Builders of fenced welding cells need a six-axis arc welding robot arm that they can fit into their own cells and sell on to metal fabricators. It carries a MIG/MAG torch along seams on frames, brackets and tanks, often inside a fixture. Hoses that swing about the wrist catch on clamps and upset programs written away from the machine, so the torch's lines should stay within the arm's outline.

The arm comes complete with stand, wire feeder and torch. The stand is welded to the cell's steel frame, but the arm itself must unbolt for exchange. The control cabinet, with the servo amplifiers, and the welding source are supplied apart. The air holds spatter, fume and grinding dust. Cells run two shifts a day. This is a middle-priced machine: cost matters, but a stopped cell costs the user more.

| Need | Target or limit |
|---|---|
| Made a year | 1,500 |
| Payload, torch included | 3 kg, centred up to 150 mm ahead of the tool flange and 100 mm off its axis |
| Reach, base's turning axis to wrist's bending axis | 1.9 m |
| Swing about the base | a whole circle, no dead sector |
| Turn of the torch about its mounting axis | ±180° |
| Speed, three main axes / three wrist axes | at least 150 / 350 °/s |
| Repeatability at the flange | ±0.1 mm |
| Welding current | 450 A at 60 % duty |
| Width of forearm and wrist, lines included | 220 mm at most |
| Mass with stand and welding kit | 550 kg at most |
| Stand | within a 1.1 m circle |
| Arm's foot | four M16 on a 335 mm square |
| Supply | 200 V three-phase, 2 kW |
| Main axes | mechanical stops, to ISO 10218-1 |
| Twisting cables | 5 million swings |

# The design

**1. What the stretched arm asks of each joint**

The links are 150 mm forward, a 760 mm lower arm, and a forearm 970 mm long, set 200 mm off the elbow: 150 + 760 + √(970² + 200²) = 1,900 mm. I estimate 32 kg for the lower arm, 38 kg at the elbow with the feeder, 17 kg for the forearm and 3 kg for the wrist head.

Level and stretched, the shoulder holds (32 × 0.38 + 38 × 0.80 + 17 × 1.36 + 3 × 1.88 + 3 × 2.12) × 9.81 = 762 N m. The others follow in the same way.

| Axis | Holds, N m | Drive gives, rated / peak | Ratio | Speed |
|---|---|---|---|---|
| S, base | 0 | 820 / 2,300 | 120 | 197°/s |
| L, shoulder | 762 | 1,225 / 3,060 | 136 | 175°/s |
| U, elbow | 188 | 410 / 1,030 | 121 | 185°/s |
| R, forearm roll | 15 | 65 / 190 | 81 | 410°/s |
| B, wrist bend | 15 | 18 / 43 | 80 | 410°/s |
| T, torch turn | 3 | 10 / 18 | 48 | 610°/s |

S holds no weight, but swings about 110 kg m²; its peak gives 20 rad/s². Every motor has a brake. The shoulder's holds 19 × 136 = 2,580 N m.

**2. The torch's lines run through the forearm**

Seven lines of 4 to 9 mm make a bundle about 19 mm thick. Led outside, at a bend radius of eight diameters, it would stand 150 mm off and break the 220 mm limit. So the roll reducer, forearm and wrist are hollow. A steel guide tube of 27 mm bore carries the bundle, and four wrist cables of 4.6 mm lie in the 6.5 mm gap between guide and liner. The feeder rides on the elbow, which keeps the torch cable to 1.15 m.

Concentric shafts from motors at the elbow would fill that bore. Instead, two 100 W motors sit crosswise in the fork's root, and belts in the cheeks drive the wrist. A bevel pair, a 12:1 planetary and a 72/18 gear pair turn the torch spindle round its 42 mm bore. The roll motor sits 119 mm beside its axis and drives by belt.

**3. A whole circle at the base, and still a stop**

A motor on the base's axis would block the harness. It stands 120 mm aside and drives a hollow 30:1 cycloidal reducer through a 24/96 gear pair. The wires rise on the axis, unbound and greased in a 44 mm liner, and spread half a turn over 572 mm.

A fixed stop of 20° against a dog of 28° would leave only ±156°. So the dog pushes a loose urethane buffer along a track, and the buffer's steel shoe meets the track's end at ±181°. With the rotor's share, 125 kg m² at 3.44 rad/s is about 750 J. Over a quarter of the buffer, 30 mm, that averages 25 kN; I allow 45 kN. Cast dogs meet urethane pads 1° and 1.5° past the ranges of L and U. At L the stretched arm, 84 kg m² at 3.05 rad/s, brings 390 J. Even over the pad's whole 6 mm that averages 65 kN, or 108 MPa on its 30 × 20 mm, which would crush it: a longer buffer has to be worked out, and U's pad checked likewise.

**4. The elbow motor goes on the elbow**

A parallelogram would keep the elbow's drive down at the shoulder, but its rod limits travel and fills the arm's flank. Motor and reducer weigh 11.4 kg, which costs the shoulder 11.4 × 9.81 × 0.76 = 85 N m. That is affordable, so both sit on the elbow axis.

Eighteen M10 screws hold the lower arm to its reducer: 18 × 38 kN × 0.12 × 64 mm = 5.3 kN m of grip against a peak of 3.06.

**5. Iron below, aluminium beyond the shoulder**

Base and turret are cast iron, where weight adds little to the driven load. The castings beyond are A356. In iron, their estimated 47 kg would become 127 kg; the shoulder would hold about 1,400 N m, over its rating, and the whole would pass 550 kg.

**6. Welding voltage stays off the arm**

Feeder and torch belong to the welding circuit. Two acetal rails carry the feeder; a 4 mm laminate disc, with cup bushes round the screws, parts the torch mount from the wrist.

**7. Making 1,500 a year**

- Large hollow castings: sand cast round cores, with 1.2° draft and 2.5 mm of machining stock. Dies for such deep hollows would cost too much at this volume.
- Turret: its mould has a riser at the foot of the column, which may otherwise hold a shrinkage void; section the first casting.
- Forearm tube: the fork's four screws would bear unevenly on its cored end face. A long 14 mm cutter, led in through the 15 mm access holes, spot-faces their seats 2 mm deep; their preload is still to be checked.
- Covers and belt case: gravity die cast, 2° draft.
- Gears and spindle: 42CrMo4, finish-hobbed; teeth induction-hardened, seats ground true to them.
- Plates and lids: laser cut. Flanges, sleeves and torch adapter: turned.
- Stand: a rolled drum, deburred because its raw cut edges would injure hands, then a ring welded in; the adapter plate is screwed on and tapped for the arm's foot.
- Bought: motors, reducers, bearings, belts, connectors, feeder, collision mount and torch.

**8. Cables and hoses**

The main harness leaves the turret's side in a conduit along the lower arm and ends under the elbow cover in nine small plugs. Single PTFE cores and thin robot-cable pairs take the twist. A second hose brings current, gas, air, water and feeder signals over the same two holders.

**9. Assembly**

1. Weld the stand; screw on its plate.
2. Join turret, S reducer, buffer and base; bolt them to the stand.
3. Fit the S and L drives, then the lower arm.
4. Build the elbow with its U and R drives; screw it on.
5. On the bench, put the wrist head between the bare cheeks, add its gearing, and screw fork to forearm tube through holes that the roll flange later closes.
6. Screw the forearm on; plug in and fit the wrist motors and their belts.
7. Draw in the harness, fit the torch guide and close the covers.
8. Fit feeder, torch and hoses.

**10. Service**

- The encoder battery comes out on its own plate, with the connectors undisturbed.
- Belts are tensioned by sliding their motors.
- The S, L and U reducers have grease inlets and outlets; the R and B units are sealed for life.

**11. Check against the brief**

| Target | Verdict |
|---|---|
| 1,500 a year | processes chosen for it; not costed |
| 3 kg payload | met on holding torque; tightest at B, 15 of 18 N m |
| Reach 1.9 m | met, 1,900 mm |
| Whole circle | joint and stop give ±180°; the welding hose and wire conduit come from outside the arm, and their slack over the full swing is to be tested in the cell |
| Torch ±180° | ±200° with the forearm's roll near its middle; missed at the ends of the roll, where the controller limits R and T together to spare the cable; to lift that limit, the torch's lines must bear 150 + 200 = 350° of twist over 1.15 m, and a water-cooled cable that does is still to be found |
| Speeds | met, lowest 175°/s against 150 and 410°/s against 350 |
| Repeatability | to be tested |
| 450 A at 60 % | mount and supply cable are chosen for 500 A; feeder, water-cooled torch cable and neck to be tested |
| Width 220 mm | solid parts 194 mm at most; two air hoses loop outside the wrist, so the wish to keep every line within the outline is missed there, and their sweep is to be tested; still to be worked out is how to lead them on through the spindle's bore to a collision mount with an air passage, which may cost more |
| Mass 550 kg | met by estimate, 475 kg |
| Stand | met, 948 mm across against 1.1 m |
| Foot | met, four M16 on a 335 mm square, which also unbolt the arm from its stand |
| Supply | 200 V met, as all six motors are made for it; their ratings add up to 4.55 kW, so the mean draw over a welding cycle is to be worked out against 2 kW, and tested |
| Stops | fitted on S, L and U, but L's pad is too thin and needs a longer buffer; conformity to be tested |
| 5 million swings | to be tested |
| Spatter, fume, dust | covers lie on gasket and shafts have seals; tightness to be tested |
| Two shifts a day | life of reducers, bearings and belts isn't shown, and is to be worked out |

Trade-offs I accept, except where I name a change:

- The torch gears' 0.06 mm of backlash becomes 0.06 × 95 / 36 = 0.16 mm at the wire tip.
- R, B and T end their travel by the controller alone.
- The outer conduits may bend as tightly as 46 and 64 mm, by estimate; watch them for wear. A worn one can bare live cores, so lengthen or re-hang both until they and the lines in them keep to their makers' bend radii, and try them over the arm's full travel, as they may then swing wider.

Four changes still have to be worked out, and the model that follows doesn't have them: a cable for the torch's twist, the air hoses' way through the wrist, the conduits' lengths and hangers, and L's stop buffers. I hold back its release for all four.

design.py (build123d, millimetres) builds the pieces and their assembly, and ends with product, the parts list, where each made piece names the folder of its shop programs. Its other words: bodies: what moves as one, the first standing still; joins: how the copies of a body hold; joints: a tree, each at 0 in the pose drawn; lifts_off: kept on by its weight, or free to be pulled out; stops: copies that meet at the end of a range; couples: gears, screws, belts and cables; followers: pushed along until they touch; cables: drawn only; order: each copy with the way it comes from, and how far; show: about six seconds of the product at work; stands: false if it is held, hung or bolted down; mounted: what a wall, door or bench holds; pushed: stays until it is moved on; yearly: how many are made in a year; spec: the ratings, loads, sizes and flows of such a product; drives: what moves each axis; tools: tool points with their payload; harnesses: wires and cables with their ends, holds and runs, cut to length. Part 1 of 5:

FILE: design.py
"""Six-axis arc welding robot with a hollow wrist: 3 kg at 1.9 m, on its riser, with feeder and torch."""

import math
from collections import namedtuple
from functools import cache

from build123d import *


# A side ("+X", "-Y", ...) is the way a face looks, and its level is its place on that axis.
# Spots on it are (y, z), (x, z) or (x, y). An outline is a band laid counter-clockwise
# round discs (u, v, radius); a negative radius is a hollow.
Holes = namedtuple("Holes", "side level spots d depth kind sink", defaults=("clear", 0))
Bore = namedtuple("Bore", "side level at d depth lead", defaults=(0,))
Pocket = namedtuple("Pocket", "side level discs depth")
Track = namedtuple("Track", "level radii middle half corner depth")
Servo = namedtuple("Servo", "square plate pilot pilot_h circle screw shaft shaft_l key stator brake encoder socket")
Cycloid = namedtuple("Cycloid", "flange flange_t body spigot spigot_l height output bore screw case_spots out_screw out_spots grease_way")
Wave = namedtuple("Wave", "flange flange_z body body_z output height shaft screw case_spots out_screw out_spots")
Gear = namedtuple("Gear", "module teeth width backlash")
Socket = namedtuple("Socket", "at screws body window")


def sign(side):
    return -1 if side[0] == "-" else 1


def polar(radius, angle, about=(0, 0)):
    return about[0] + radius * math.cos(math.radians(angle)), about[1] + radius * math.sin(math.radians(angle))


def circle_of(d, count, start=0, about=(0, 0)):
    return tuple(polar(d / 2, start + 360 * k / count, about) for k in range(count))


def grid(us, vs):
    return tuple((u, v) for u in us for v in vs)


def oblong(u0, u1, v0, v1, r):
    return [(u0 + r, v0 + r, r), (u1 - r, v0 + r, r), (u1 - r, v1 - r, r), (u0 + r, v1 - r, r)]


def rounded(corners):
    """The discs of a polygon (u, v, corner radius)."""
    discs = []
    for before, (u, v, r), after in zip(corners[-1:] + corners[:-1], corners, corners[1:] + corners[:1]):
        a, b = (Vector(p[0] - u, p[1] - v).normalized() for p in (before, after))
        sine = b.cross(a).Z
        centre = Vector(u, v) + (a + b) * (r / abs(sine))
        discs.append((centre.X, centre.Y, math.copysign(r, sine)))
    return discs


def grown(discs, by):
    return [(u, v, r + by) for u, v, r in discs]


def flank(about, angle, radii, back=0):
    """The corners of a stop's face, on a ray or set back from it counter-clockwise."""
    return [(*polar(back, angle + 90, polar(r, angle, about)), 2.5) for r in radii]


def sector(radii, middle, half, corner, back=0):
    """The discs of a piece of a ring, whose ends lie on two rays or are set back from them."""
    def disc(radius, way):
        return *polar(radius, middle + way * (half - math.degrees(math.asin((corner + back) / radius)))), corner

    near, far = radii[0] + corner + 0.02, radii[1] - corner + 0.02
    return [disc(far, -1), (0, 0, radii[1]), disc(far, 1), disc(near, 1), (0, 0, -radii[0]), disc(near, -1)]


def band(discs):
    """For each disc: where the outline meets it, the middle of its arc, and where it leaves."""
    leaves = [math.degrees(math.atan2(b[1] - a[1], b[0] - a[0]) - math.acos((a[2] - b[2]) / math.dist(a[:2], b[:2])))
              for a, b in zip(discs, discs[1:] + discs[:1])]
    arcs = []
    for (u, v, r), start, end in zip(discs, leaves[-1:] + leaves[:-1], leaves):
        wrap = (end - start) % 360 if r > 0 else -((start - end) % 360)
        arcs.append([polar(r, start + wrap * share, (u, v)) for share in (0, 0.5, 1)])
    return arcs


# ---------------------------------------------------------------- standards
PITCH = {3: 0.5, 4: 0.7, 5: 0.8, 6: 1, 8: 1.25, 10: 1.5, 12: 1.75, 16: 2}  # ISO 261
TAP_DRILL = {3: 2.5, 4: 3.3, 5: 4.2, 6: 5, 8: 6.8, 10: 8.5, 12: 10.2, 16: 14}
CLEAR = {3: 3.4, 4: 4.5, 5: 5.5, 6: 6.6, 8: 9, 10: 11, 12: 13.5, 16: 18}  # ISO 273
SINK = {3: 6.5, 4: 8, 5: 10, 6: 11, 8: 15, 10: 17.5, 12: 20, 16: 26}  # counterbores
CAP_HEAD = {3: (5.5, 2.5), 4: (7, 3), 5: (8.5, 4), 6: (10, 5), 8: (13, 6), 10: (16, 8), 12: (18, 10), 16: (24, 14)}  # ISO 4762: head, key
DRILL_POINT = 140
DRAFT, COVER_DRAFT, CAST_STOCK = 1.2, 2, 2.5
FIT = 0.04  # comes off a spigot
PRESS = 0.04  # goes onto the radius of a pressed tube
BEARING_FIT, PLUG_FIT = 0.005, 0.09  # interference: a k5 bearing seat, a core plug
RING_CORD, RING_ROOM, RING_DEPTH = 2, 5.5, 1.5  # an O-ring and its counterbore: squeezed by a quarter
FITTING_PLAY, BOND_PLAY = 0.5, 0.02  # round the thread of a conduit fitting; round an outer ring, for retaining compound


def sealed(side, level, at, d, depth):
    """A pilot bore with the counterbore for an O-ring at its mouth."""
    return Bore(side, level, at, d + RING_ROOM, RING_DEPTH), Bore(side, level - sign(side) * RING_DEPTH, at, d, depth - RING_DEPTH, 0.5)


def ports(plugs, wall):
    """Tapped holes, drilled on through the wall of a grease room."""
    return plugs, plugs._replace(d=5, depth=wall, kind="drill")


def spot_faced(holes, d, depth):
    """Holes that begin on the floor of a spot face."""
    return Holes(holes.side, holes.level + sign(holes.side) * depth, holes.spots, d, depth, "spot face"), holes


def ring_seat(side, level, at, bore):
    """The seat of an O-ring between two flat faces."""
    return Bore(side, level, at, bore + 2 * RING_CORD, RING_DEPTH)


# ---------------------------------------------------------------- axes
L_FORWARD, L_HEIGHT = 150, 505
LOWER_ARM = 760
R_OFFSET = 200
FOREARM = 970
T_OFFSET, FLANGE = 30, 200
# L counts from upright, U upward from square to the lower arm, B upward from straight.
POSE = {"S": 60, "L": 66.5, "U": 11.5, "R": 86, "B": 53.5, "T": 65}
RANGE = {"S": (-180, 180), "L": (-110, 155), "U": (-80, 130), "R": (-150, 150), "B": (-135, 90), "T": (-200, 200)}
L_AXIS, U_AXIS, R_AXIS, B_AXIS, T_AXIS = (L_FORWARD, L_HEIGHT), (LOWER_ARM, 0), (0, R_OFFSET), (FOREARM, 0), (0, T_OFFSET)
CENTRE = (0, 0)
L_OVERRUN, U_OVERRUN, STOP_PAD = 1, 1.5, (30, 6, 20)  # degrees past its range at which a cast dog of the lower arm meets its pad, face to face

# ---------------------------------------------------------------- drives
S_MOTOR = Servo(130, 12, 110, 6, 145, 8, 22, 50, 6, 105, 42, 34, 23)
L_MOTOR = S_MOTOR._replace(stator=130)
U_MOTOR = Servo(100, 10, 80, 4, 115, 6, 16, 40, 5, 102, 38, 32, 17)
R_MOTOR = Servo(80, 8, 70, 3, 90, 5, 14, 28, 5, 52, 30, 28, 17)
WRIST_MOTOR = Servo(40, 5, 30, 2.5, 46, 4, 8, 25, 3, 62, 28, 20, 0)
SHOULDER_SPOTS = tuple(polar(r, group + a) for group in (62, 182, 302) for r, a in ((70, -37), (64, -18.5), (69.5, 0), (64, 18.5), (70, 37), (47.5, 0)))  # spread for their washers
S_REDUCER = Cycloid(250, 25, 205, 210, 18, 61, 176, 86.4, 10, circle_of(230, 12, 2), 12, circle_of(140, 9, 0), polar(74, -60))
L_REDUCER = Cycloid(221, 16, 186, 186, 18, 66, 160, 42, 8, circle_of(204, 16, 11.25), 10, SHOULDER_SPOTS, polar(28, 2))
U_REDUCER = Cycloid(159, 16, 130, 130, 14, 60, 106, 32, 6, circle_of(145, 16, 11.25), 8, circle_of(84, 12, 15), polar(23, 0))
GREASE_WAY_D = 10
R_REDUCER = Wave(175, (0, 14), 140, (-40, 26), 118, 30, 55, 6, circle_of(158, 12, 15), 6, circle_of(88, 12, 15))
B_REDUCER = Wave(79, (-7, 0), 63, (-6, 23), 38, 26, 12, 4, circle_of(71, 6, 30), 4, circle_of(23, 8, 22.5))
R_BORE, R_INPUT_D, R_INPUT_Z, R_INPUT_SPOTS = 46, 64, -48, circle_of(55, 6)
R_PULLEY_PILOT = 4  # depth of the H7 recess that centres the pulley on the wave generator's flange
# The grinder can't follow a tooth, so the four spur gears are finish-hobbed, and only their teeth are hardened, by induction: the body stays cold, and round within 0.03.
# The seats are then ground in a pitch-line chuck, and each pair is lapped together on the bench
# Their flanks bear 360 MPa (S) and 680 MPa (T) at rated torque, 600 and 910 at the peak, and endure 1150.
S_WHEEL, S_PINION = Gear(2, 96, 18, 0.05), Gear(2, 24, 20, 0.05)
T_WHEEL, T_PINION, MITRE = Gear(1, 72, 8, 0.03), Gear(1, 18, 9, 0.03), Gear(1, 20, 4.5, 0.05)  # shims set the backlash of the mitre gears
BELT_PITCH, BELT_WIDTH, BELT_LAND, BELT_BACK, BELT_TOOTH = 5, 9, 0.57, 1.15, 2  # HTD 5M
R_PULLEYS, WRIST_PULLEY = (52, 32), 20
R_BELT, B_BELT, T_BELT = 90, 135, 170  # teeth
S_STAGE, L_RATIO, U_RATIO, R_STAGE, B_RATIO, T_STAGE = 30, 136, 121, 50, 80, 12  # at full speed the S, L and U motors stay under 4000 rpm, the others under 6000

# ---------------------------------------------------------------- riser and base (z = 0 under the foot)
FOOT = 170
RISER_AT = (-115, -115)
ADAPTER_D, ADAPTER_T = 870, 25
RISER_D, RISER_H, RISER_WALL, RISER_SEAM, RISER_SEAM_AT = 948, FOOT - ADAPTER_T, 8, 0.1, 3
RISER_RING_D, RISER_RING_BORE, RISER_RING_T = RISER_D - 2 * RISER_WALL, 720, 20
FOOT_SPOTS = grid((-167.5, 167.5), (-167.5, 167.5))
FOOT_HALF, FOOT_CORNER, FOOT_T = 196, 24, 24
BASE_R, BASE_H, BASE_WALL = 193, 166, 13
TURRET_Z = 169
BASE_DECK = TURRET_Z - S_REDUCER.height
BASE_CEILING = BASE_DECK - 20
SCREW_SEAT_D = 170
BOX_X, BOX_HALF, BOX_H = -288, 108, 156
BOX_ROOM = oblong(-90, 90, 24, 138, 10)
BOX_BACK, BOX_BAR = -BASE_R - 2, (82, 95)  # the two plates meet on a cast bar
CABLE_TUBE_D, CABLE_TUBE_BORE, CABLE_TUBE_TOP = 60, 50.4, 268
TRUNK_LINER_D, TRUNK_LINER_BORE, TRUNK_LINER_Z = 50, 44, (82, 414)  # the wires twist loose in it, greased, from the base up to their clamp
BASE_CLAMP_Z, BASE_CLAMP_T, BASE_WINDOW = 53, 14, (33, 18)
TRUNK_D, DECK_BRANCH_D, CASING_BRANCH_D, WRIST_CABLE_D = 18, 13, 10.5, 4.6  # where the harnesses are clamped
CONDUIT_BORE = 26  # also of its gland and the turret's grommet: the harness's small housings pass it one after another
# A split saddle clamp holds the wrist's four cables apart, on an arc about the roll axis
COMB, COMB_DROP, COMB_R, COMB_ANGLES = (60, 12, 18), 26, 19, (-141, -107, -73, -39)
CLIP_SKEW = 10  # in the forearm its ways are skewed, so that the slack of all four bows the same way
COMB_HOLES = Holes("+Z", COMB[2], grid((0,), (-24, 24)), 4, COMB[2])
CLAMP_SPAN, CLAMP_H, CLAMP_W = 36, 28, 16  # cable clamp blocks
PLATE_T = 4
ENCODER_SOCKET, POWER_SOCKET = Socket((-61, 51), 70, 60, 52), Socket((43, 51), 103, 93.5, 86)  # housings of size 6 B and 16 B with one lever
BOARD_AT, BOARD_SIZE, BOARD_T, BOARD_POST = (-35, 116.5), (70, 40), 1.6, 8
BOARD_SPOTS = grid((-30, 30), (-15, 15))
BATTERY_AT, EARTH_AT, EARTH_X = (48, 116.5), (-17, 35), BOX_X + 22
# The S stop: a dog under the turret pushes a urethane buffer along a greased track in the base. A degree past half a turn either way, the buffer's far shoe
# meets the end of the track. A quarter of the buffer's length takes the 750 J of the stretched arm at full speed, with 45 kN at most
S_STOP_AT, S_OVERRUN = 90, 1
S_TRACK_RADII, S_TRACK_Z, S_TRACK_CORNER = (129, 178), 109, 6.5
S_DOG_RADII, S_DOG_HALF, S_DOG_Z, S_DOG_ROOM = (142.5, 164.5), 14, (122, TURRET_Z + 10), 1.5
S_BUFFER_RADII, S_BUFFER_HALF, S_BUFFER_Z = (134.5, 172.5), 27, (115, 161)
S_SHOE, S_SHOE_MITRE = (47, 12, 55), 25  # its ends are mitred, to clear the track's corners
S_BUFFER_TRAVEL = S_DOG_HALF + S_BUFFER_HALF + S_OVERRUN
S_TRACK_HALF = S_BUFFER_TRAVEL + S_BUFFER_HALF
S_KERB_R, S_KERB_TOP, S_ABUTMENT, S_ABUTMENT_TOP = 110, 130, 20, BASE_H - 2
S_DOG = sector(S_DOG_RADII, -S_STOP_AT, S_DOG_HALF, 2.5)
S_BUFFER = sector(S_BUFFER_RADII, S_STOP_AT, S_BUFFER_HALF, 2, S_SHOE[1])
S_TRACK = Track(BASE_H, S_TRACK_RADII, S_STOP_AT, S_TRACK_HALF, S_TRACK_CORNER, BASE_H - S_TRACK_Z)
S_DOG_WAYS = [Track(BASE_H, (S_DOG_RADII[0] - S_DOG_ROOM, S_DOG_RADII[1] + S_DOG_ROOM), S_STOP_AT + way * (S_TRACK_HALF + S_ABUTMENT / 2), S_ABUTMENT / 2 + 4,
                    S_TRACK_CORNER, BASE_H - S_DOG_Z[0] + 2 * S_DOG_ROOM) for way in (-1, 1)]
S_DOG_HOLES = Holes("-Z", S_DOG_Z[0], tuple(polar(sum(S_DOG_RADII) / 2, turn - S_STOP_AT) for turn in (-8, 8)), 10, S_DOG_Z[1] - S_DOG_Z[0], sink=15)
S_DOG_POCKET = Pocket("-Z", TURRET_Z, rounded([(way * (y * math.tan(math.radians(S_DOG_HALF)) + 0.1), -y, 4.5)
                                               for way, y in ((-1, S_DOG_RADII[1] + 0.1), (1, S_DOG_RADII[1] + 0.1), (1, 133), (-1, 133))]), S_DOG_Z[1] - TURRET_Z)


def socket_screws(socket, y=0, z=0):
    return grid((y - socket.screws / 2, y + socket.screws / 2), (z - 16, z + 16))


def socket_window(socket, y=0, z=0):
    return oblong(y - socket.window / 2, y + socket.window / 2, z - 17.5, z + 17.5, 3)


ADAPTER_SUNK = Holes("+Z", 0, circle_of(790, 6, 32, RISER_AT), 16, ADAPTER_T, sink=16.5)
ADAPTER_HOLES = Holes("+Z", 0, circle_of(790, 3, 72, RISER_AT), 16, ADAPTER_T)
ADAPTER_CUTS = [ADAPTER_SUNK, ADAPTER_HOLES, Holes("+Z", 0, FOOT_SPOTS, 16, ADAPTER_T, "tap through")]
RISER_RING_CUTS = [Holes("+Z", -ADAPTER_T, ADAPTER_SUNK.spots + ADAPTER_HOLES.spots, 16, RISER_RING_T, "tap through")]
FOOT_HOLES = Holes("+Z", FOOT_T, FOOT_SPOTS, 16, FOOT_T)
S_OUTPUT_HOLES = Holes("-Z", BASE_CEILING, S_REDUCER.out_spots, 12, 20)
CONNECTOR_PLATE, BATTERY_PLATE = (oblong(-105.5, 105.5, *zs, 6) for zs in ((10, 88), (89, 152)))  # the battery comes out with the upper one
CONNECTOR_PLATE_HOLES, BATTERY_PLATE_HOLES = (Holes("-X", BOX_X - PLATE_T, grid((-98.5, 98.5), zs), 5, PLATE_T) for zs in ((19, 79), (98, 143)))
SOCKET_HOLES = Holes("-X", BOX_X - PLATE_T, socket_screws(ENCODER_SOCKET, *ENCODER_SOCKET.at) + socket_screws(POWER_SOCKET, *POWER_SOCKET.at), 4, PLATE_T, "tap through")
SOCKET_WINDOWS = [socket_window(socket, *socket.at) for socket in (ENCODER_SOCKET, POWER_SOCKET)]
BOARD_HOLES = Holes("-X", BOX_X - PLATE_T, tuple((BOARD_AT[0] + a, BOARD_AT[1] + b) for a, b in BOARD_SPOTS), 3, PLATE_T, "tap through")
BATTERY_HOLES = Holes("-X", BOX_X - PLATE_T, grid((BATTERY_AT[0] - 32, BATTERY_AT[0] + 32), BATTERY_AT[1:]), 3, PLATE_T, "tap through")
EARTH_HOLE = Holes("-X", EARTH_X, (EARTH_AT,), 5, 12, "tap")  # in a spot face that is kept bare
TYPE_PLATE = oblong(-280, -215, 28, 125, 3)
TYPE_PLATE_Y = -BOX_HALF - 2
BASE_CLAMP_HOLES = Holes("-X", BOX_BACK, grid((-43, 43), (BASE_CLAMP_Z,)), 6, 9, "tap")
ZERO_BOSS = polar(208, 42)
S_OUTPUT_RING, S_DRAIN_RING = 68, 14
S_OUTPUT_RING_SEAT = ring_seat("+Z", BASE_DECK, CENTRE, S_OUTPUT_RING)
S_DRAIN_AT = (S_REDUCER.grease_way[0], -S_REDUCER.grease_way[1])
S_DRAIN = Holes("+Y", BASE_R - 9, ((S_DRAIN_AT[0], BASE_DECK - 9),), 12, 18, "tap")  # the old grease leaves from under the reducer
DATUM_Y = -57
ZERO_POST, ZERO_POST_AT, ZERO_POST_Z = (35, 20, 50), (BOX_X + 21, 16 - BOX_HALF), BOX_H - 1.5  # it carries the zero mark of S
ZERO_POST_HOLES = Holes("+Z", ZERO_POST[2], grid((-8, 8), (0,)), 5, ZERO_POST[2], sink=8)
BASE_CUTS = [FOOT_HOLES, S_OUTPUT_HOLES, BASE_CLAMP_HOLES, *spot_faced(EARTH_HOLE, SINK[10], 2),
             *spot_faced(S_DRAIN, 20, 8), S_DRAIN._replace(d=TAP_DRILL[12], depth=S_DRAIN.level - S_DRAIN_AT[1], kind="blind"),
             ring_seat("+Z", BASE_DECK, S_DRAIN_AT, S_DRAIN_RING), Holes("+Z", BASE_DECK, (S_DRAIN_AT,), GREASE_WAY_D - 2, 9, "blind"),
             Bore("+Z", BASE_DECK + 3, CENTRE, S_REDUCER.output, 3, 0.5), S_OUTPUT_RING_SEAT,
             Bore("-Z", BASE_CEILING, CENTRE, CABLE_TUBE_D, 20, 1),
             Holes("-X", BOX_X, CONNECTOR_PLATE_HOLES.spots + BATTERY_PLATE_HOLES.spots, 5, 11, "tap"),
             Holes("-X", BOX_X, tuple(p for p in SOCKET_HOLES.spots if abs(p[0]) > 90), 5, 3, "blind"),  # room for the tips of the sockets' screws
             Holes("+X", FOOT_HALF + 2, grid((DATUM_Y - 15, DATUM_Y + 15), (40,)), 6, 8, "tap"),
             Pocket("+X", FOOT_HALF + 2, [(DATUM_Y + 7.5, 22, 3.5), (DATUM_Y - 7.5, 22, 3.5), (DATUM_Y, 19, 6)], 4),
             Pocket("+Z", BOX_H, oblong(BOX_X - 6, BOX_X + 44, -BOX_HALF - 6, 32 - BOX_HALF, 7), BOX_H - ZERO_POST_Z),
             Holes("+Z", ZERO_POST_Z, tuple((ZERO_POST_AT[0] + x, ZERO_POST_AT[1]) for x, _ in ZERO_POST_HOLES.spots), 5, 10, "tap")]

# ---------------------------------------------------------------- turret
RIM_R, RIM_TOP = 229, 186
DRUM_R, DRUM_STEP, DECK = 190, 228, 270
S_CENTRES = S_WHEEL.module * (S_WHEEL.teeth + S_PINION.teeth) / 2
S_MOTOR_ANGLE = 107
S_MOTOR_AT, S_MOTOR_Z = polar(S_CENTRES, S_MOTOR_ANGLE), DECK + 2
S_GEAR_Z, GEAR_ROOM_R, GEAR_ROOM_TOP = 200, 102, 221
GREASE_ROOM, GREASE_ROOM_TOP = [(10, -22, 52), (64, -12, 56), (*S_MOTOR_AT, 38), (-80, 14, 42)], 246  # over the gear
S_SLEEVE_D, S_SLEEVE_BORE, S_PINION_HUB, S_PINION_L = 86, 64, 40, 61
COLUMN = [(*L_AXIS, 122), (-30, 372, 35), (-35, 215, 35), (148, 215, 35), (383, 262, -200)]
COLUMN_Y, HOOD_Y, WALL_Y, HOOD_X = -85, 25, -40, 26
HOOD_ROOM = [(*L_AXIS, 108), (64, 272, 22), (132, 309, 40), (383, 262, -214)]  # the hood's front wall runs into the deck with a wide radius
L_SEAT, L_MOTOR_Y = -87, -40
MOTOR_SEAT_D = 174
PEDESTALS, PEDESTAL_TOP = ((-84, -58), (68, 152)), 378  # the far sling rises between the two motors
TURRET_COVER = rounded([(-75, 232, 9), (108, 232, 9), (108, 282, 12), (-14, 372, 14), (-75, 287, 12)])
TURRET_COVER_Y, TURRET_COVER_WALL = -150, 5
SPOUT_AT, SPOUT_TURN, SPOUT_LEAN, SPOUT_L = (8, 302), 52, 15, 30
SPOUT_D, GLAND_D = 40, 32  # M40 x 1.5 and M32 x 1.5
L_STOP_RADII, L_DOG_HALF, L_STOP_Y = (122, 158), 22, L_SEAT - 23
L_STOP_ANGLES = (90 - RANGE["L"][0] + L_OVERRUN + L_DOG_HALF, 450 - RANGE["L"][1] - L_OVERRUN - L_DOG_HALF)
L_STOP = rounded(flank(L_AXIS, L_STOP_ANGLES[0], L_STOP_RADII, STOP_PAD[1]) + flank(L_AXIS, L_STOP_ANGLES[1], L_STOP_RADII[::-1], -STOP_PAD[1]))
STAY_HOLE = Holes("-Y", L_SEAT + 10, ((42, 432),), 10, 14, "tap")  # for the shipping stay
ZERO_BLOCK_TOP, ZERO_PLATE, ZERO_PLATE_T = 660, oblong(177, 203, -78, -60, 2), 2  # it carries the zero mark of L
S_PINION_SCREW = Holes("-X", -S_PINION_HUB / 2, ((0, 45),), 6, (S_PINION_HUB - S_MOTOR.shaft) / 2 + 1, "tap through")
S_WHEEL_HOLES = Holes("+Z", S_WHEEL.width, circle_of(75, 6), 5, S_WHEEL.width, sink=0)
TURRET_COVER_HOLES = Holes("-Y", TURRET_COVER_Y, ((-61, 273), (-12, 353), (96, 262)), 6, L_SEAT - TURRET_COVER_Y, sink=5)
TURRET_CLAMP_AT = (62, 62)
TURRET_CLAMP_HOLES = Holes("+Z", S_MOTOR_Z, grid((TURRET_CLAMP_AT[0] - CLAMP_SPAN / 2, TURRET_CLAMP_AT[0] + CLAMP_SPAN / 2), TURRET_CLAMP_AT[1:]), 5, 10, "tap")
TRUNK_CLAMP_Z, TRUNK_CLAMP_H, TRUNK_CLAMP_T, TRUNK_POST = 432, 30, 32, 35  # high on the axis, so that the wires twist over its whole height
ARM_BRANCH_AT, ARM_BRANCH_D = (4, -40), 13.5  # the same clamp holds the branch to the arm clear of the liner
TRUNK_CLAMP_HOLES = Holes("+Y", TRUNK_CLAMP_T / 2, grid((27,), (TRUNK_CLAMP_Z - 8, TRUNK_CLAMP_Z + 8)), 6, TRUNK_CLAMP_T)
TRUNK_POST_HOLES = TRUNK_CLAMP_HOLES._replace(level=-TRUNK_POST - TRUNK_CLAMP_T / 2, depth=13, kind="tap")
S_PLUGS = Holes("+Z", S_MOTOR_Z, ((-80, 28), (-78, 2)), 10, S_MOTOR_Z - GREASE_ROOM_TOP, "tap through", 2)  # grease inlet, and the air vent for the first fill
L_PLUGS = Holes("+Y", L_MOTOR_Y, (polar(79, -18, L_AXIS), polar(79, 108, L_AXIS)), 10, 14, "tap")
TURRET_CUTS = [*sealed("-Z", TURRET_Z, CENTRE, S_REDUCER.spigot, 20),
               Holes("-Z", TURRET_Z, tuple((x, -y) for x, y in S_REDUCER.case_spots), 10, 18, "tap"),
               *sealed("+Z", S_MOTOR_Z, S_MOTOR_AT, S_MOTOR.pilot, 7),
               Bore("+Z", S_MOTOR_Z, CENTRE, 80, 15, 1), Bore("+Z", S_MOTOR_Z - 15, CENTRE, 66, 11),
               Holes("+Z", S_MOTOR_Z, circle_of(S_MOTOR.circle, 4, 45, S_MOTOR_AT), 8, 16, "tap"), TURRET_CLAMP_HOLES, S_PLUGS,
               *sealed("-Y", L_SEAT, L_AXIS, L_REDUCER.spigot, 20),
               Holes("-Y", L_SEAT, tuple((x + L_FORWARD, z + L_HEIGHT) for x, z in L_REDUCER.case_spots), 8, 17, "tap"),
               Holes("-Y", L_SEAT, TURRET_COVER_HOLES.spots, 6, 14, "tap"),
               *spot_faced(STAY_HOLE, SINK[10], 10), *spot_faced(TRUNK_POST_HOLES, SINK[10], 14),
               S_DOG_POCKET, Holes("-Z", S_DOG_Z[1], S_DOG_HOLES.spots, S_DOG_HOLES.d, 21, "tap"),
               Holes("-Y", COLUMN_Y + 1, ((72, 600),), 8, 12, "tap"),
               Bore("-Y", L_SEAT, SPOUT_AT, GLAND_D, WALL_Y - L_SEAT, 0.5),
               *sealed("+Y", L_MOTOR_Y, L_AXIS, L_MOTOR.pilot, 7), *ports(L_PLUGS, 28),
               Holes("+Y", L_MOTOR_Y, circle_of(L_MOTOR.circle, 4, 45, L_AXIS), 8, 16, "tap")]
TURRET_COVER_CUTS = [TURRET_COVER_HOLES, Bore("-Y", TURRET_COVER_Y, SPOUT_AT, SPOUT_D + FITTING_PLAY, TURRET_COVER_WALL)]

# ---------------------------------------------------------------- lower arm (x from L to U)
ARM_SIDE = [(0, 0, 118), (330, -684, -600), (560, -684, -600), (*U_AXIS, 94), (600, 252, -200), (262, 202, -150)]
ARM_PARTING = -126
ARM_BACK_Y, ARM_LEAN = -184, 2.9  # the outer face: at L, and its slope
ARM_INSIDE = [(-200, -113), (172, -113), (225, -98), (420, -98), (520, -86), (950, -86)]
ARM_COLLAR_Y, RIM_RELIEF = -66, Plane((322, -1, -245), z_dir=(0, 27, 15))  # hollowed where it passes the turret's rim
SHOULDER_BOSS, SHOULDER_Y = [(0, 0, 111), (176, -70, 18), (176, 30, 18)], -199
ELBOW_BOSS_R, ELBOW_Y = 80, -157
ARM_ROOM = [(135, -168, -122, -90, 69), (185, -166, -120, -84, 55), (265, -162, -107, -68, 42), (420, -154, -107, -68, 42), (600, -145, -96, -75, 42), (655, -142, -96, -78, 49)]
HOSE_Z = -16
HOSE_PADS = ((222, -176), (540, -160))  # x, face
HOSE_PLATE, HOSE_PLATE_T = oblong(-21, 21, -63, 63, 4), 6
HOSE_PLATE_HOLES = Holes("+Z", HOSE_PLATE_T, grid((0,), (-53, 53)), 6, HOSE_PLATE_T)
HOLDER_HOLES = Holes("+Z", HOSE_PLATE_T, grid((0,), (-40, 40)), 5, HOSE_PLATE_T, "tap through")
CONDUIT_D, HOSE_D, CONDUIT_H, HOSE_H, HOLDER_FOOT = 35, 52, 36, 87, 7
HOLDER_TILT = 27  # the upper holder is angled, to lead both hoses clear of the elbow
L_OUTPUT_Y = L_SEAT - L_REDUCER.height
U_SEAT = -60
U_OUTPUT_Y = U_SEAT - U_REDUCER.height
# Hardened washers spread the 38 kN of each screw to 175 MPa on the casting; the joint then grips with 5200 N m.
SHOULDER_SINK = 11
SHOULDER_HOLES = Holes("-Y", SHOULDER_Y + SHOULDER_SINK, SHOULDER_SPOTS, 10, L_OUTPUT_Y - SHOULDER_Y - SHOULDER_SINK)
SHOULDER_SINKS = spot_faced(SHOULDER_HOLES, 21, SHOULDER_SINK)[0]
ELBOW_HOLES = Holes("-Y", ELBOW_Y + 9, tuple((x + LOWER_ARM, z) for x, z in U_REDUCER.out_spots), 8, U_OUTPUT_Y - ELBOW_Y - 9)
ELBOW_SINKS = spot_faced(ELBOW_HOLES, SINK[10], 9)[0]  # a size up, for hardened washers
OUTPUT_DOWEL_AT = (0, 46)
DIAMOND_PRESS, DIAMOND_PLAY = 0.03, 0.03  # shank and head of its pin, whose lands of 1.6 mm leave 0.075 each way toward the pilot
U_DOWEL = Holes("+Y", U_OUTPUT_Y, ((LOWER_ARM, OUTPUT_DOWEL_AT[1]),), 8, 14, "blind")  # reamed
L_DOWEL = U_DOWEL._replace(level=L_OUTPUT_Y, spots=(OUTPUT_DOWEL_AT,))
L_OUTPUT_RING, U_OUTPUT_RING = 72, 62
L_INLET = Holes("-Y", SHOULDER_Y, ((-22, 27),), 12, 28, "tap")  # the grease passes through the reducer, and out at the plugs beside the motor
U_INLET = Holes("-Y", ELBOW_Y, (U_AXIS,), 8, ARM_PARTING + 1 - ELBOW_Y, "tap through")
U_STOP_RADII, U_DOG_ANGLES = (98, 134), (158, 216)
L_DOG = rounded(flank(CENTRE, -L_DOG_HALF, L_STOP_RADII) + flank(CENTRE, L_DOG_HALF, L_STOP_RADII[::-1]))
U_DOG = rounded(flank(U_AXIS, U_DOG_ANGLES[0], (86, U_STOP_RADII[1])) + flank(U_AXIS, U_DOG_ANGLES[1], (U_STOP_RADII[1], 86)))
ARM_CUTS = [SHOULDER_SINKS, SHOULDER_HOLES, ELBOW_SINKS, ELBOW_HOLES, L_INLET, U_INLET, L_DOWEL, U_DOWEL,
            Bore("+Y", L_OUTPUT_Y + 3, CENTRE, L_REDUCER.output, 3, 0.5), Bore("+Y", U_OUTPUT_Y + 3, U_AXIS, U_REDUCER.output, 3, 0.5),
            ring_seat("+Y", L_OUTPUT_Y, CENTRE, L_OUTPUT_RING), ring_seat("+Y", U_OUTPUT_Y, U_AXIS, U_OUTPUT_RING),
            *[Holes("-Y", y, tuple((x, HOSE_Z + v) for _, v in HOSE_PLATE_HOLES.spots), 6, 13, "tap through") for x, y in HOSE_PADS]]

# ---------------------------------------------------------------- elbow casing (origin on U, x along R)
CASING_SIDE = [(0, 0, 100), (98, -28, 26), (166, 38, 37), (185, 94, 18), (-125, 97, 15), (-156, 28, -48)]
CASING_Y = (-58, 50)
CASING_NECK, CASING_NECK_Y = [(137, -19.5, 8), (166, 38, 36), (185, 90, 17), (137, 98, 8)], 85  # the neck is wider on the far side
GEAR_HOUSING = [(*R_AXIS, 104), (120, R_OFFSET, 52), (*R_AXIS, 104), (-78, 282, 18), (-78, 118, 18)]
HOUSING_X = (138, 206)
ROLL_RING_R, ROLL_RING_X = 99, 212
R_SEAT, U_MOTOR_Y, U_MOTOR_SEAT_D = 184, -18, 138
R_CENTRES = 118.9  # for the 450 mm belt
R_MOTOR_AT = (R_CENTRES, R_OFFSET)
BELT_CASE = [(*R_AXIS, 58), (*R_MOTOR_AT, 52)]
BELT_CASE_X = (108, R_SEAT + R_INPUT_Z)
BELT_CASE_EARS = ((-62, 153), (-62, 247), (72, 137), (72, 263))
R_BELT_X = BELT_CASE_X[1] - 7
CASING_COVER = rounded([(172, 106, 9), (205, 110, 9), (208, 285, 14), (194, 309, 14), (128, 303, 9), (127, 184, 20)])
CASING_COVER_Y, CASING_COVER_WALL = (-100, -152), 4.5
ENTRY_AT, ENTRY_TURN = (149.5, -124, 145), 30
OUTLET_SPOTS, OUTLET_X, OUTLET_D = ((-122, 205), (-122, 260)), 127, 25  # for the elbow's motors and for the wrist
GROMMET_WAYS = grid((8.1, 2.7, -2.7, -8.1), (0,))
U_STOP_ANGLES = (U_DOG_ANGLES[1] - 270 - RANGE["U"][0] + U_OVERRUN, U_DOG_ANGLES[0] + 90 - RANGE["U"][1] - U_OVERRUN)
U_STOPS = [rounded(flank(CENTRE, U_STOP_ANGLES[0], U_STOP_RADII, STOP_PAD[1]) + flank(CENTRE, 50, U_STOP_RADII[::-1])),
           rounded(flank(CENTRE, 92, (U_STOP_RADII[0], 114)) + flank(CENTRE, U_STOP_ANGLES[1], U_STOP_RADII[::-1], -STOP_PAD[1]))]
U_STOP_Y = U_SEAT - 23
LUG_HOLES = Holes("-Y", CASING_Y[0] + 2, ((-93, -54), (-106, 34), (90, -56)), 6, 12, "tap")
U_PLUGS = Holes("+Y", U_MOTOR_Y, circle_of(118, 2, 90), 8, 13, "tap")
FEEDER_POSTS, FEEDER_DECK = grid((-112, -14), (-30, 30)), 109
CASING_COVER_HOLES = Holes("-Y", CASING_COVER_Y[1], ((194, 122), (194, 288), (140, 292)), 5, 52, sink=6)
BELT_CASE_HOLES = Holes("-X", BELT_CASE_X[1] - 10, BELT_CASE_EARS, 5, 10)
CASING_CLAMP_AT = (52, 32)
CASING_CLAMP_HOLES = Holes("+Z", FEEDER_DECK, grid((CASING_CLAMP_AT[0] - CLAMP_SPAN / 2, CASING_CLAMP_AT[0] + CLAMP_SPAN / 2), CASING_CLAMP_AT[1:]), 5, 10, "tap")
ROLL_CLAMP_AT, ROLL_POST = (84, 0), R_OFFSET - COMB_DROP - FEEDER_DECK  # it points the wrist's cables into the gap round the torch guide
ROLL_POST_HOLES = Holes("+Z", FEEDER_DECK, tuple((ROLL_CLAMP_AT[0], ROLL_CLAMP_AT[1] + y) for _, y in COMB_HOLES.spots), COMB_HOLES.d, 10, "tap")
CASING_CUTS = [*sealed("-Y", U_SEAT, CENTRE, U_REDUCER.spigot, 16),
               Holes("-Y", U_SEAT, U_REDUCER.case_spots, 6, 16, "tap"), *spot_faced(LUG_HOLES, SINK[6], 2),
               Holes("-Y", CASING_COVER_Y[0], CASING_COVER_HOLES.spots, 5, 11, "tap"),
               *sealed("+Y", U_MOTOR_Y, CENTRE, U_MOTOR.pilot, 5), *ports(U_PLUGS, 27),
               Holes("+Y", U_MOTOR_Y, circle_of(U_MOTOR.circle, 4, 45), 6, 13, "tap"),
               Bore("+X", ROLL_RING_X, R_AXIS, R_REDUCER.flange + 3, ROLL_RING_X - R_SEAT, 1),
               Bore("+X", R_SEAT, R_AXIS, R_REDUCER.body, 41, 0.5),
               Holes("+X", R_SEAT, tuple((y, z + R_OFFSET) for y, z in R_REDUCER.case_spots), 6, 13, "tap"),
               Holes("-X", BELT_CASE_X[1], BELT_CASE_EARS, 5, 12, "tap"),
               Pocket("+Z", FEEDER_DECK + 4, oblong(-124, 104, -42, 42, 11), 4),
               Holes("+Z", FEEDER_DECK, FEEDER_POSTS, 8, 14, "tap"), CASING_CLAMP_HOLES, ROLL_POST_HOLES]
CASING_COVER_CUTS = [CASING_COVER_HOLES, *[Bore("-X", OUTLET_X, where, OUTLET_D, 8) for where in OUTLET_SPOTS]]
ROLL_BUSH_D, ROLL_BUSH_BORE = 50, 42
BELT_WINDOW = Pocket("-X", BELT_CASE_X[0], oblong(40, 70, R_OFFSET - 37, R_OFFSET + 37, 7), 8)  # to lead the belt onto its pulley, and to pluck it
BELT_LID, BELT_LID_T = oblong(34, 76, R_OFFSET - 49, R_OFFSET + 49, 6), 2
BELT_LID_HOLES = Holes("-X", BELT_CASE_X[0] - BELT_LID_T, grid((50,), (R_OFFSET - 41.5, R_OFFSET + 41.5)), 4, BELT_LID_T)
BELT_CASE_SLOTS = [Pocket("-X", BELT_CASE_HOLES.level, [(y - 1, z, 3), (y + 5, z, 3)], BELT_CASE_HOLES.depth) for y, z in BELT_CASE_EARS]  # the case slides with the motor, to slacken and tension the belt
BELT_CASE_CUTS = [Bore("-X", BELT_CASE_X[0], R_MOTOR_AT, R_MOTOR.pilot, 8, 0.5), Bore("-X", BELT_CASE_X[0], R_AXIS, ROLL_BUSH_D, 8, 0.5), BELT_WINDOW,
                  Holes("-X", BELT_CASE_X[0], circle_of(R_MOTOR.circle, 4, 45, R_MOTOR_AT), 5, 10, "tap"), Holes("-X", BELT_CASE_X[0], BELT_LID_HOLES.spots, 4, 10, "tap through")]

# ---------------------------------------------------------------- forearm (on the R axis, x from U)
ROLL_FLANGE_D, ROLL_FLANGE_X, ROLL_PILOT = 194, (R_SEAT + R_REDUCER.height, 232), 66
LINER_D, LINER_BORE, LINER_X = 44.5, ROLL_BUSH_BORE, (118, 235)
# Torch cable and air hoses run inside an earthed guide tube; the wrist's four cables lie side by side round it, greased, inside the liner
GUIDE_D, GUIDE_BORE, GUIDE_X = 29, 27, (93, 523)
TUBE_X = (ROLL_FLANGE_X[1], 525)
TUBE_HALF, TUBE_Z, TUBE_WALL = 58, (-44, 48), 6
TUBE_FLANGE_R, TUBE_FLANGE_T, TUBE_END_T = 91, 14, 14
TUBE_OPENING = oblong(300, 494, -45, 45, 10)
LID, LID_T = oblong(288, 506, -56.5, 56.5, 2), 2
LID_Z = TUBE_Z[1] + 1
SLEEVE_D, SLEEVE_BORE, SLEEVE_L, SLEEVE_NOSE_D, SLEEVE_NOSE = 50, 44, 24, 40, 28  # its nose carries the guide
GUIDE_SCREW = Holes("+Y", SLEEVE_NOSE_D / 2, ((0, 6 - SLEEVE_NOSE),), 5, 6, "tap through")
WIRE_WAY, WIRE_WAY_D = (23, -28.5), 18  # the wrist motors' plugs pass it
TUBE_CLAMP_AT, TUBE_CLAMP_Z = (448, 0), -COMB_DROP
ROLL_FLANGE_HOLES = Holes("+X", ROLL_FLANGE_X[1], R_REDUCER.out_spots, 6, 18, sink=7)
TUBE_HOLES = Holes("+X", TUBE_X[0] + TUBE_FLANGE_T, circle_of(164, 8, 22.5), 6, TUBE_FLANGE_T, sink=3)
FORK_SEAT = (14, 2)  # spot faces in the cored end face, cut through the access holes; the nearest leaves 2 mm of wall to the wire way
FORK_HOLES = Holes("-X", TUBE_X[1] - TUBE_END_T + FORK_SEAT[1], grid((-40, 40), (-22, 24)), 8, TUBE_END_T - FORK_SEAT[1])
LID_HOLES = Holes("+Z", LID_Z + LID_T, grid((320, 409, 498), (-51, 51)), 4, LID_T)
ROLL_FLANGE_CUTS = [ROLL_FLANGE_HOLES, Holes("+X", ROLL_FLANGE_X[1], TUBE_HOLES.spots, 6, 18, "tap through")]
TUBE_CLAMP_HOLES = Holes("+Z", TUBE_CLAMP_Z, tuple((TUBE_CLAMP_AT[0], TUBE_CLAMP_AT[1] + y) for _, y in COMB_HOLES.spots), COMB_HOLES.d, 9, "tap")
FORK_ACCESS = Holes("-X", TUBE_X[0], FORK_HOLES.spots, 15, TUBE_FLANGE_T + 3, "drill")  # for the fork's screws and their driver; the roll flange closes them
STRIP_HOLES = Holes("+Z", LID_Z + 6, grid((516,), (-18, 18)), 4, 8, "tap")
ZERO_PAD_HOLE = Holes("+Z", TUBE_Z[1] + 4, ((262, 10),), 4, 8, "tap")  # for the zeroing fixture
FLANGE_LUGS, FLANGE_LUG_D, FLANGE_LUG_X = grid((-82, 82), (0,)), 16, 261
TUBE_CUTS = [TUBE_HOLES, Bore("-X", TUBE_X[0], CENTRE, ROLL_PILOT, TUBE_FLANGE_T, 0.5), Bore("+X", TUBE_X[1], CENTRE, SLEEVE_D, TUBE_END_T, 0.5),
             *spot_faced(FORK_HOLES, *FORK_SEAT), Holes("+X", TUBE_X[1], (WIRE_WAY,), WIRE_WAY_D, TUBE_END_T + 3, "drill"), FORK_ACCESS, STRIP_HOLES, ZERO_PAD_HOLE,
             Holes("+Z", LID_Z, LID_HOLES.spots, 4, 7.5, "tap"), TUBE_CLAMP_HOLES]

CHEEK = [(585, -54, 50), (690, 196, 300), (*B_AXIS, 50), (715, 290, -300)]
CHEEK_IN, CHEEK_OUT, COVER_H, COVER_WALL = 60, 74, 18, 3.5
ROOT_X, ROOT_HALF, ROOT_TOP = 575, 62, 54
GUSSET = rounded([(545, -40, 6), (800, -40, 6), (800, -4, 6), (590, 44, 60), (545, 44, 6)])
CHANNEL = [(ROOT_X, 30, 42), (730, 34, 58), (800, 42, 60), (885, CHEEK_IN, CHEEK_IN), (1040, CHEEK_IN, CHEEK_IN)]  # x, half width at the floor and at the top
CHANNEL_FLOOR, BRIDGE_END = -27, 730
MOTOR_ROOM, MOTOR_ROOM_HALF = rounded([(550, -94, 30), (722, -94, 8), (722, -34, 8), (550, -34, 4)]), 54
WRIST_MOTOR_Z, WRIST_MOTOR_Y, MOTOR_PLATE_T = -66, 62, 4
B_CENTRES, T_CENTRES = (BELT_PITCH * (teeth - WRIST_PULLEY) / 2 for teeth in (B_BELT, T_BELT))

B_MOTOR_AT, T_MOTOR_AT = ((FOREARM - math.sqrt(c ** 2 - WRIST_MOTOR_Z ** 2), WRIST_MOTOR_Z) for c in (B_CENTRES, T_CENTRES))
WRIST_BELT_Y, PULLEY_HUB = 81.5, 11.5
B_SEAT, CARTRIDGE_SEAT = 62, -68
MOTOR_PLATE, MOTOR_PLATE_SLOTS, BELT_SLACK = oblong(-45, 43, -22, 22, 6), (-31, 35), 8  # a motor slides so far toward B that its belt passes the flanges
MOTOR_PLATE_HOLES = Holes("+Z", MOTOR_PLATE_T, circle_of(WRIST_MOTOR.circle, 4, 45), 4, MOTOR_PLATE_T, "tap through")
FORK_WINDOWS = [(side, oblong(x - half, x + half + more, WRIST_MOTOR_Z - 22, WRIST_MOTOR_Z + 22, 5))
                for side, x, half, more in (("+Y", B_MOTOR_AT[0], 25, 4), ("+Y", 612, 28, 0), ("-Y", T_MOTOR_AT[0], 25, 4), ("-Y", 686, 28, 0))]
COVER_SPOTS = (polar(45, 165, CHEEK[0][:2]), (648, -99), polar(295, -78, CHEEK[1][:2]), (845, -73), (935, -54), polar(45, 0, B_AXIS),
               (925, 34), (828, 5), polar(305, -87, CHEEK[3][:2]), (628, -11))
COVER_LUG = 4
CHEEK_COVER_HOLES = {side: Holes(side, way * (CHEEK_OUT + COVER_LUG), COVER_SPOTS, 4, COVER_LUG) for side, way in (("+Y", 1), ("-Y", -1))}
CARTRIDGE_D, CARTRIDGE_FLANGE = 32, 56
CARTRIDGE_HOLES = Holes("+Z", 4, circle_of(46, 4, 45), 4, 4)
FORK_CUTS = [Bore("-X", TUBE_X[1], CENTRE, SLEEVE_D, SLEEVE_L - TUBE_END_T + 1, 0.5), Bore("-X", TUBE_X[1], CENTRE, SLEEVE_BORE, ROOT_X - TUBE_X[1]),
             Holes("-X", TUBE_X[1], FORK_HOLES.spots, 8, 19, "tap"), Holes("-X", TUBE_X[1], ((WIRE_WAY[0], WIRE_WAY[1] - 5),), 20, 40, "blind"),
             Bore("+Y", CHEEK_OUT, B_AXIS, B_REDUCER.flange + 1, CHEEK_OUT - B_SEAT), Bore("+Y", B_SEAT, B_AXIS, B_REDUCER.body, 18, 0.5),
             Holes("+Y", B_SEAT, tuple((x + FOREARM, z) for x, z in B_REDUCER.case_spots), 4, 10.5, "tap"),
             Bore("-Y", -CHEEK_OUT, B_AXIS, CARTRIDGE_FLANGE + 1, CHEEK_OUT + CARTRIDGE_SEAT), Bore("-Y", CARTRIDGE_SEAT, B_AXIS, CARTRIDGE_D, 8, 0.5),
             Holes("-Y", CARTRIDGE_SEAT, tuple((x + FOREARM, z) for x, z in CARTRIDGE_HOLES.spots), 4, 8, "tap through")]
for _side, _way, (_x, _z) in (("+Y", 1, B_MOTOR_AT), ("-Y", -1, T_MOTOR_AT)):
    FORK_CUTS += [Pocket(_side, _way * CHEEK_OUT, oblong(_x - 47, _x + 51 + BELT_SLACK, _z - 23, _z + 23, 7), CHEEK_OUT - WRIST_MOTOR_Y),
                  Holes(_side, _way * WRIST_MOTOR_Y, tuple((_x + u, _z) for u in MOTOR_PLATE_SLOTS), 4, 9.5, "tap"),
                  Holes(_side, _way * CHEEK_OUT, COVER_SPOTS, 4, 9.5, "tap")]

# ---------------------------------------------------------------- wrist head (origin on B, x along T)
T_CENTRES_GEAR = T_WHEEL.module * (T_WHEEL.teeth + T_PINION.teeth) / 2
SIDE_SHAFT_AT = (-math.sqrt(T_CENTRES_GEAR ** 2 - T_OFFSET ** 2), 0)
BARREL_R, BARREL_X, HEAD_FACE, CAP_FACE = 50, 122, 169, 191
CAP_SPOTS = ((39, -9), (46, 56), (-46, 56), (-50, -15))
CAP = [(*CAP_SPOTS[0], 11), (*CAP_SPOTS[1], 8), (*T_AXIS, BARREL_R + 2), (*CAP_SPOTS[2], 8), (*CAP_SPOTS[3], 10)]
LEG_Y, BEVEL_BOX_Y, BEVEL_BOX_R = (22, B_SEAT - B_REDUCER.height), (-58, -12), 26
B_PILOT_H, SIDE_BOSS_R, CAP_GAP = 1.8, 20.5, 0.2  # the cap bears on the outer ring alone; liquid gasket fills its gap
CAP_SEAT = HEAD_FACE + CAP_GAP
WRIST_BORE, SPINDLE_D = 42, 60
T_BEARING, T_BEARING_X = (SPINDLE_D, 90, 13), 166
T_GEAR_X, GEAR_ROOM_X, GEARHEAD_X, GEARHEAD_D, GEARHEAD_SHIM = 155, 152, (24, 68), 32, 0.5
REAR_SEAL, SPINDLE_TAIL = (45, 52, 4), 147
TAIL_RELIEF = Bore("+X", GEAR_ROOM_X - REAR_SEAL[2], T_AXIS, 49, 3)  # the spindle's tail turns clear of the cored way
SHAFT_D, MITRE_BACK = 8, 16.5
MITRE_TOE, CROSS_SHAFT_L = 7, 47
MITRE_PIN = Holes("+X", 8, ((0, 14.2),), 2, 16, "drill")  # through hub and shaft
PINION_SHAFT_D, PINION_TAIL, PINION_X = 10, 53, T_GEAR_X - 0.5
# The seats of the gearhead, the pinion's bush and the spindle's bearing are bored in one holding, and the gears run on fixed centres
PINION_BUSH_D, PINION_BUSH_X, PINION_BUSH_FLAT, PINION_BUSH_FLAT_L = 34, (134, 151), 12, 9
BEARING_6900 = (PINION_SHAFT_D, 22, 6)
KEYSEAT = Pocket("+X", SHAFT_D / 2 + 0.2, [(0, 41.5, 1.5), (0, 50.5, 1.5)], 2)  # for a DIN 6885 A 3 x 3 x 12 key
PINION_KEY_X = 14.5
PINION_KEYSEAT = KEYSEAT._replace(discs=[(y, z + PINION_KEY_X, r) for y, z, r in KEYSEAT.discs])
CIRCLIP_D, CIRCLIP_T, CIRCLIP_GROOVE, SPINDLE_SHIM = 57, 2, 2.15, 1  # DIN 471 60 x 2; the shim takes up its play
TOOL_SPOTS, TOOL_DOWEL = circle_of(51, 6, 0), (polar(25.5, 90),)
B_OUTPUT_HOLES = Holes("-Y", LEG_Y[0] + 1, B_REDUCER.out_spots, 4, LEG_Y[1] - LEG_Y[0] - 1)
B_WASHER_SEAT = Holes("-Y", LEG_Y[0], (CENTRE,), 31.5, 1, "spot face")  # cut through the bevel box; at 6 kN a screw the joint grips with 66 N m
CAP_HOLES = Holes("+X", CAP_FACE, CAP_SPOTS, 4, CAP_FACE - CAP_SEAT, sink=5)
GEARHEAD_HOLES = Holes("-Z", -20, grid((GEARHEAD_X[0] + 9, GEARHEAD_X[1] - 7), SIDE_SHAFT_AT[:1]), 4, 5)
PINION_BUSH_SCREW = Holes("-Z", -24, ((PINION_BUSH_X[0] + PINION_BUSH_FLAT_L / 2, SIDE_SHAFT_AT[0]),), 5, 12, "tap through")
HEAD_PLUGS = [Holes("-Z", -BEVEL_BOX_R, ((0, -24),), 6, 11, "tap through"), Holes("+Z", BEVEL_BOX_R, ((0, -44),), 6, 11, "tap through"),  # grease in and out of the bevel box
              Holes("-Y", -57, ((73, 0),), 6, 9, "tap through"), Holes("-Z", -24, ((161, 0),), 6, 15, "tap through")]  # and of the spur gears
HEAD_CUTS = [Bore("+X", HEAD_FACE, T_AXIS, T_BEARING[1], HEAD_FACE - T_BEARING_X, 0.5), Bore("+X", T_BEARING_X, T_AXIS, 80, T_BEARING_X - GEAR_ROOM_X),
             Bore("+X", GEAR_ROOM_X, T_AXIS, *REAR_SEAL[1:], 0.5), TAIL_RELIEF, Bore("+X", HEAD_FACE, SIDE_SHAFT_AT, PINION_BUSH_D, HEAD_FACE - PINION_BUSH_X[0] + 1, 0.5),
             Holes("+X", HEAD_FACE, (SIDE_SHAFT_AT,), 23, HEAD_FACE - 9, "spot face"),
             Bore("-Y", BEVEL_BOX_Y[0], CENTRE, 37 + BOND_PLAY, 7, 0.5), Bore("-Y", BEVEL_BOX_Y[0] + 7, CENTRE, 32, BEVEL_BOX_Y[1] - BEVEL_BOX_Y[0] - 7, 0.3),
             Bore("+Y", LEG_Y[1] + B_PILOT_H, CENTRE, B_REDUCER.output, B_PILOT_H, 0.3), B_OUTPUT_HOLES._replace(side="+Y", level=LEG_Y[1]), B_WASHER_SEAT,
             *spot_faced(GEARHEAD_HOLES, SINK[4], 1), PINION_BUSH_SCREW, *HEAD_PLUGS, Holes("+X", HEAD_FACE, CAP_SPOTS, 4, 9.5, "tap")]
GEARHEAD_SEAT = Bore("+X", HEAD_FACE, SIDE_SHAFT_AT, GEARHEAD_D, HEAD_FACE - GEARHEAD_X[0] + GEARHEAD_SHIM)
CAP_CUTS = [Bore("-X", CAP_SEAT, T_AXIS, T_BEARING[1], T_BEARING_X + T_BEARING[2] - CAP_SEAT, 0.5), Bore("-X", CAP_SEAT, T_AXIS, 80, CAP_FACE - CAP_SEAT), CAP_HOLES]
SPINDLE_CUTS = [Holes("+X", FLANGE, TOOL_SPOTS, 4, 9, "tap"), Holes("+X", FLANGE, TOOL_DOWEL, 4, 6, "ream")]

# ---------------------------------------------------------------- welding kit
TORCH_ADAPTER_D, TORCH_ADAPTER_X, INSULATOR_T = 90, (194, 236), 4
MOUNT_X = TORCH_ADAPTER_X[1] + INSULATOR_T
MOUNT_SPOTS, MOUNT_SPIGOT_X = circle_of(66, 6, 30), 190  # the cable's union stands out behind the adapter
MOUNT_SCALLOPS = range(0, 360, 60)  # for the screws of its own housing
NUT_X, NECK_D, NECK_STRAIGHT, NECK_R, NECK_BEND, NOZZLE_L, STICK_OUT = (358, 404), 22, 470, 60, 45, 95, 15
# The adapter is screwed to the mount from behind, on the bench. It is pushed over the hub and a dowel, and four set screws hold it in the hub's groove.
TORCH_HUB_D, TORCH_HUB_FACE, TORCH_GROOVE_D, TORCH_GROOVE_X = 80, FLANGE + 9, 77, 200.5
TORCH_HUB_HOLES = Holes("+X", TORCH_HUB_FACE, TOOL_SPOTS, 4, 9)
TORCH_DOWEL = Holes("+X", TORCH_HUB_FACE, ((34, 0),), 4, 6, "ream")
TORCH_HUB_CUTS = [TORCH_HUB_HOLES, Holes("+X", TORCH_HUB_FACE, TOOL_DOWEL, 4.1, 9, "drill"), TORCH_DOWEL]
CUP_SEAT = TORCH_ADAPTER_X[1] - 8
TORCH_ADAPTER_CUTS = [*spot_faced(Holes("-X", CUP_SEAT, MOUNT_SPOTS, 7, TORCH_ADAPTER_X[1] - CUP_SEAT, "drill"), 13, CUP_SEAT - TORCH_HUB_FACE),
                      Holes("-X", TORCH_HUB_FACE, TORCH_DOWEL.spots, 4.1, 6, "blind")]
TORCH_SET_SCREWS = [Holes(side, sign(side) * TORCH_ADAPTER_D / 2, ((TORCH_GROOVE_X, 0),), 5, 6, "tap through") for side in ("+Y", "+Z", "-Y", "-Z")]
MOUNT_TAPS = Holes("-X", MOUNT_X, MOUNT_SPOTS, 5, 12, "drill")
POST_H, FEEDER_PLATE_T, RAIL_H, BRACKET_T = 25, 8, 16, 5
FEEDER_PLATE_Z = FEEDER_DECK + POST_H
RAIL_Z = FEEDER_PLATE_Z + FEEDER_PLATE_T
BRACKET_Z = RAIL_Z + RAIL_H
FEEDER_Z = BRACKET_Z + BRACKET_T
FEEDER_PLATE = oblong(-148, 22, -54, 54, 4)
RAILS, RAIL = (-134, 8), oblong(-10, 10, -52, 52, 3)
RAIL_SCREWS, FEEDER_SCREWS = (-18, 18), (-38, 38)
RAIL_SUNK = Holes("+Z", RAIL_H, grid((0,), RAIL_SCREWS), 6, RAIL_H, sink=9)
RAIL_INSERTS = Holes("+Z", RAIL_H, grid((0,), FEEDER_SCREWS), 7, 13, "blind")
RAIL_CUTS = [RAIL_INSERTS, RAIL_SUNK._replace(d=8)]  # a size up, for sleeve and washer
FEEDER_PLATE_HOLES = Holes("+Z", RAIL_Z, FEEDER_POSTS, 8, FEEDER_PLATE_T)
FEEDER_PLATE_TAPS = Holes("+Z", RAIL_Z, grid(RAILS, RAIL_SCREWS), 6, FEEDER_PLATE_T, "tap through")
BRACKET_X, BRACKET_Y, BRACKET_TOP, BRACKET_R = (-148, 20), (-56, 54), 352, 5
BRACKET_UPRIGHT = [(BRACKET_X[1], 184), (-20, 184), (-56, 250), (-56, BRACKET_TOP), (-130, BRACKET_TOP), (-130, 215), (BRACKET_X[0], 205)]
BRACKET_HOLES = Holes("+Z", FEEDER_Z, grid(RAILS, FEEDER_SCREWS), 6, BRACKET_T)
FEEDER_X, FEEDER_HALF, FEEDER_FOOT, FEEDER_TOP, FEEDER_DOOR_X = (-122, -4), 46, 3, 290, 78
END_HOLDER_AT, END_HOLDER_H = (-104, 222), 36
END_HOLDER_HOLES = Holes("-Y", BRACKET_Y[0], grid(END_HOLDER_AT[:1], (END_HOLDER_AT[1] - 40, END_HOLDER_AT[1] + 40)), 5, BRACKET_T, "tap through")
FLOW_BOX, FLOW_BOX_T = oblong(-130, -56, 269, 354, 5), 28
FLOW_BOX_HOLES = Holes("-Y", BRACKET_Y[0], grid((-120, -66), (279, 343)), 4, BRACKET_T, "tap through")
COUPLINGS_Z, COUPLING_L = (286, 338), 40
AIR_ANGLE, AIR_HOLDER_X, AIR_R, COLLAR_X = -30, 270, 62, 452


# ================================================================ features
AXES = {"X": ((1, 0, 0), (0, 1, 0), (0, 0, 1)), "Y": ((0, 1, 0), (1, 0, 0), (0, 0, 1)), "Z": ((0, 0, 1), (1, 0, 0), (0, 1, 0))}
ADD, CUT, KEEP, ASIDE = Mode.ADD, Mode.SUBTRACT, Mode.INTERSECT, Mode.PRIVATE


def spot(side, level, u=0, v=0):
    normal, first, second = (Vector(a) for a in AXES[side[-1]])
    return normal * level + first * u + second * v


def on(side, level, u=0, v=0):
    """The plane that looks toward side, with its origin at a spot."""
    return Plane(spot(side, level, u, v), x_dir=AXES[side[-1]][1], z_dir=spot(side, sign(side)))
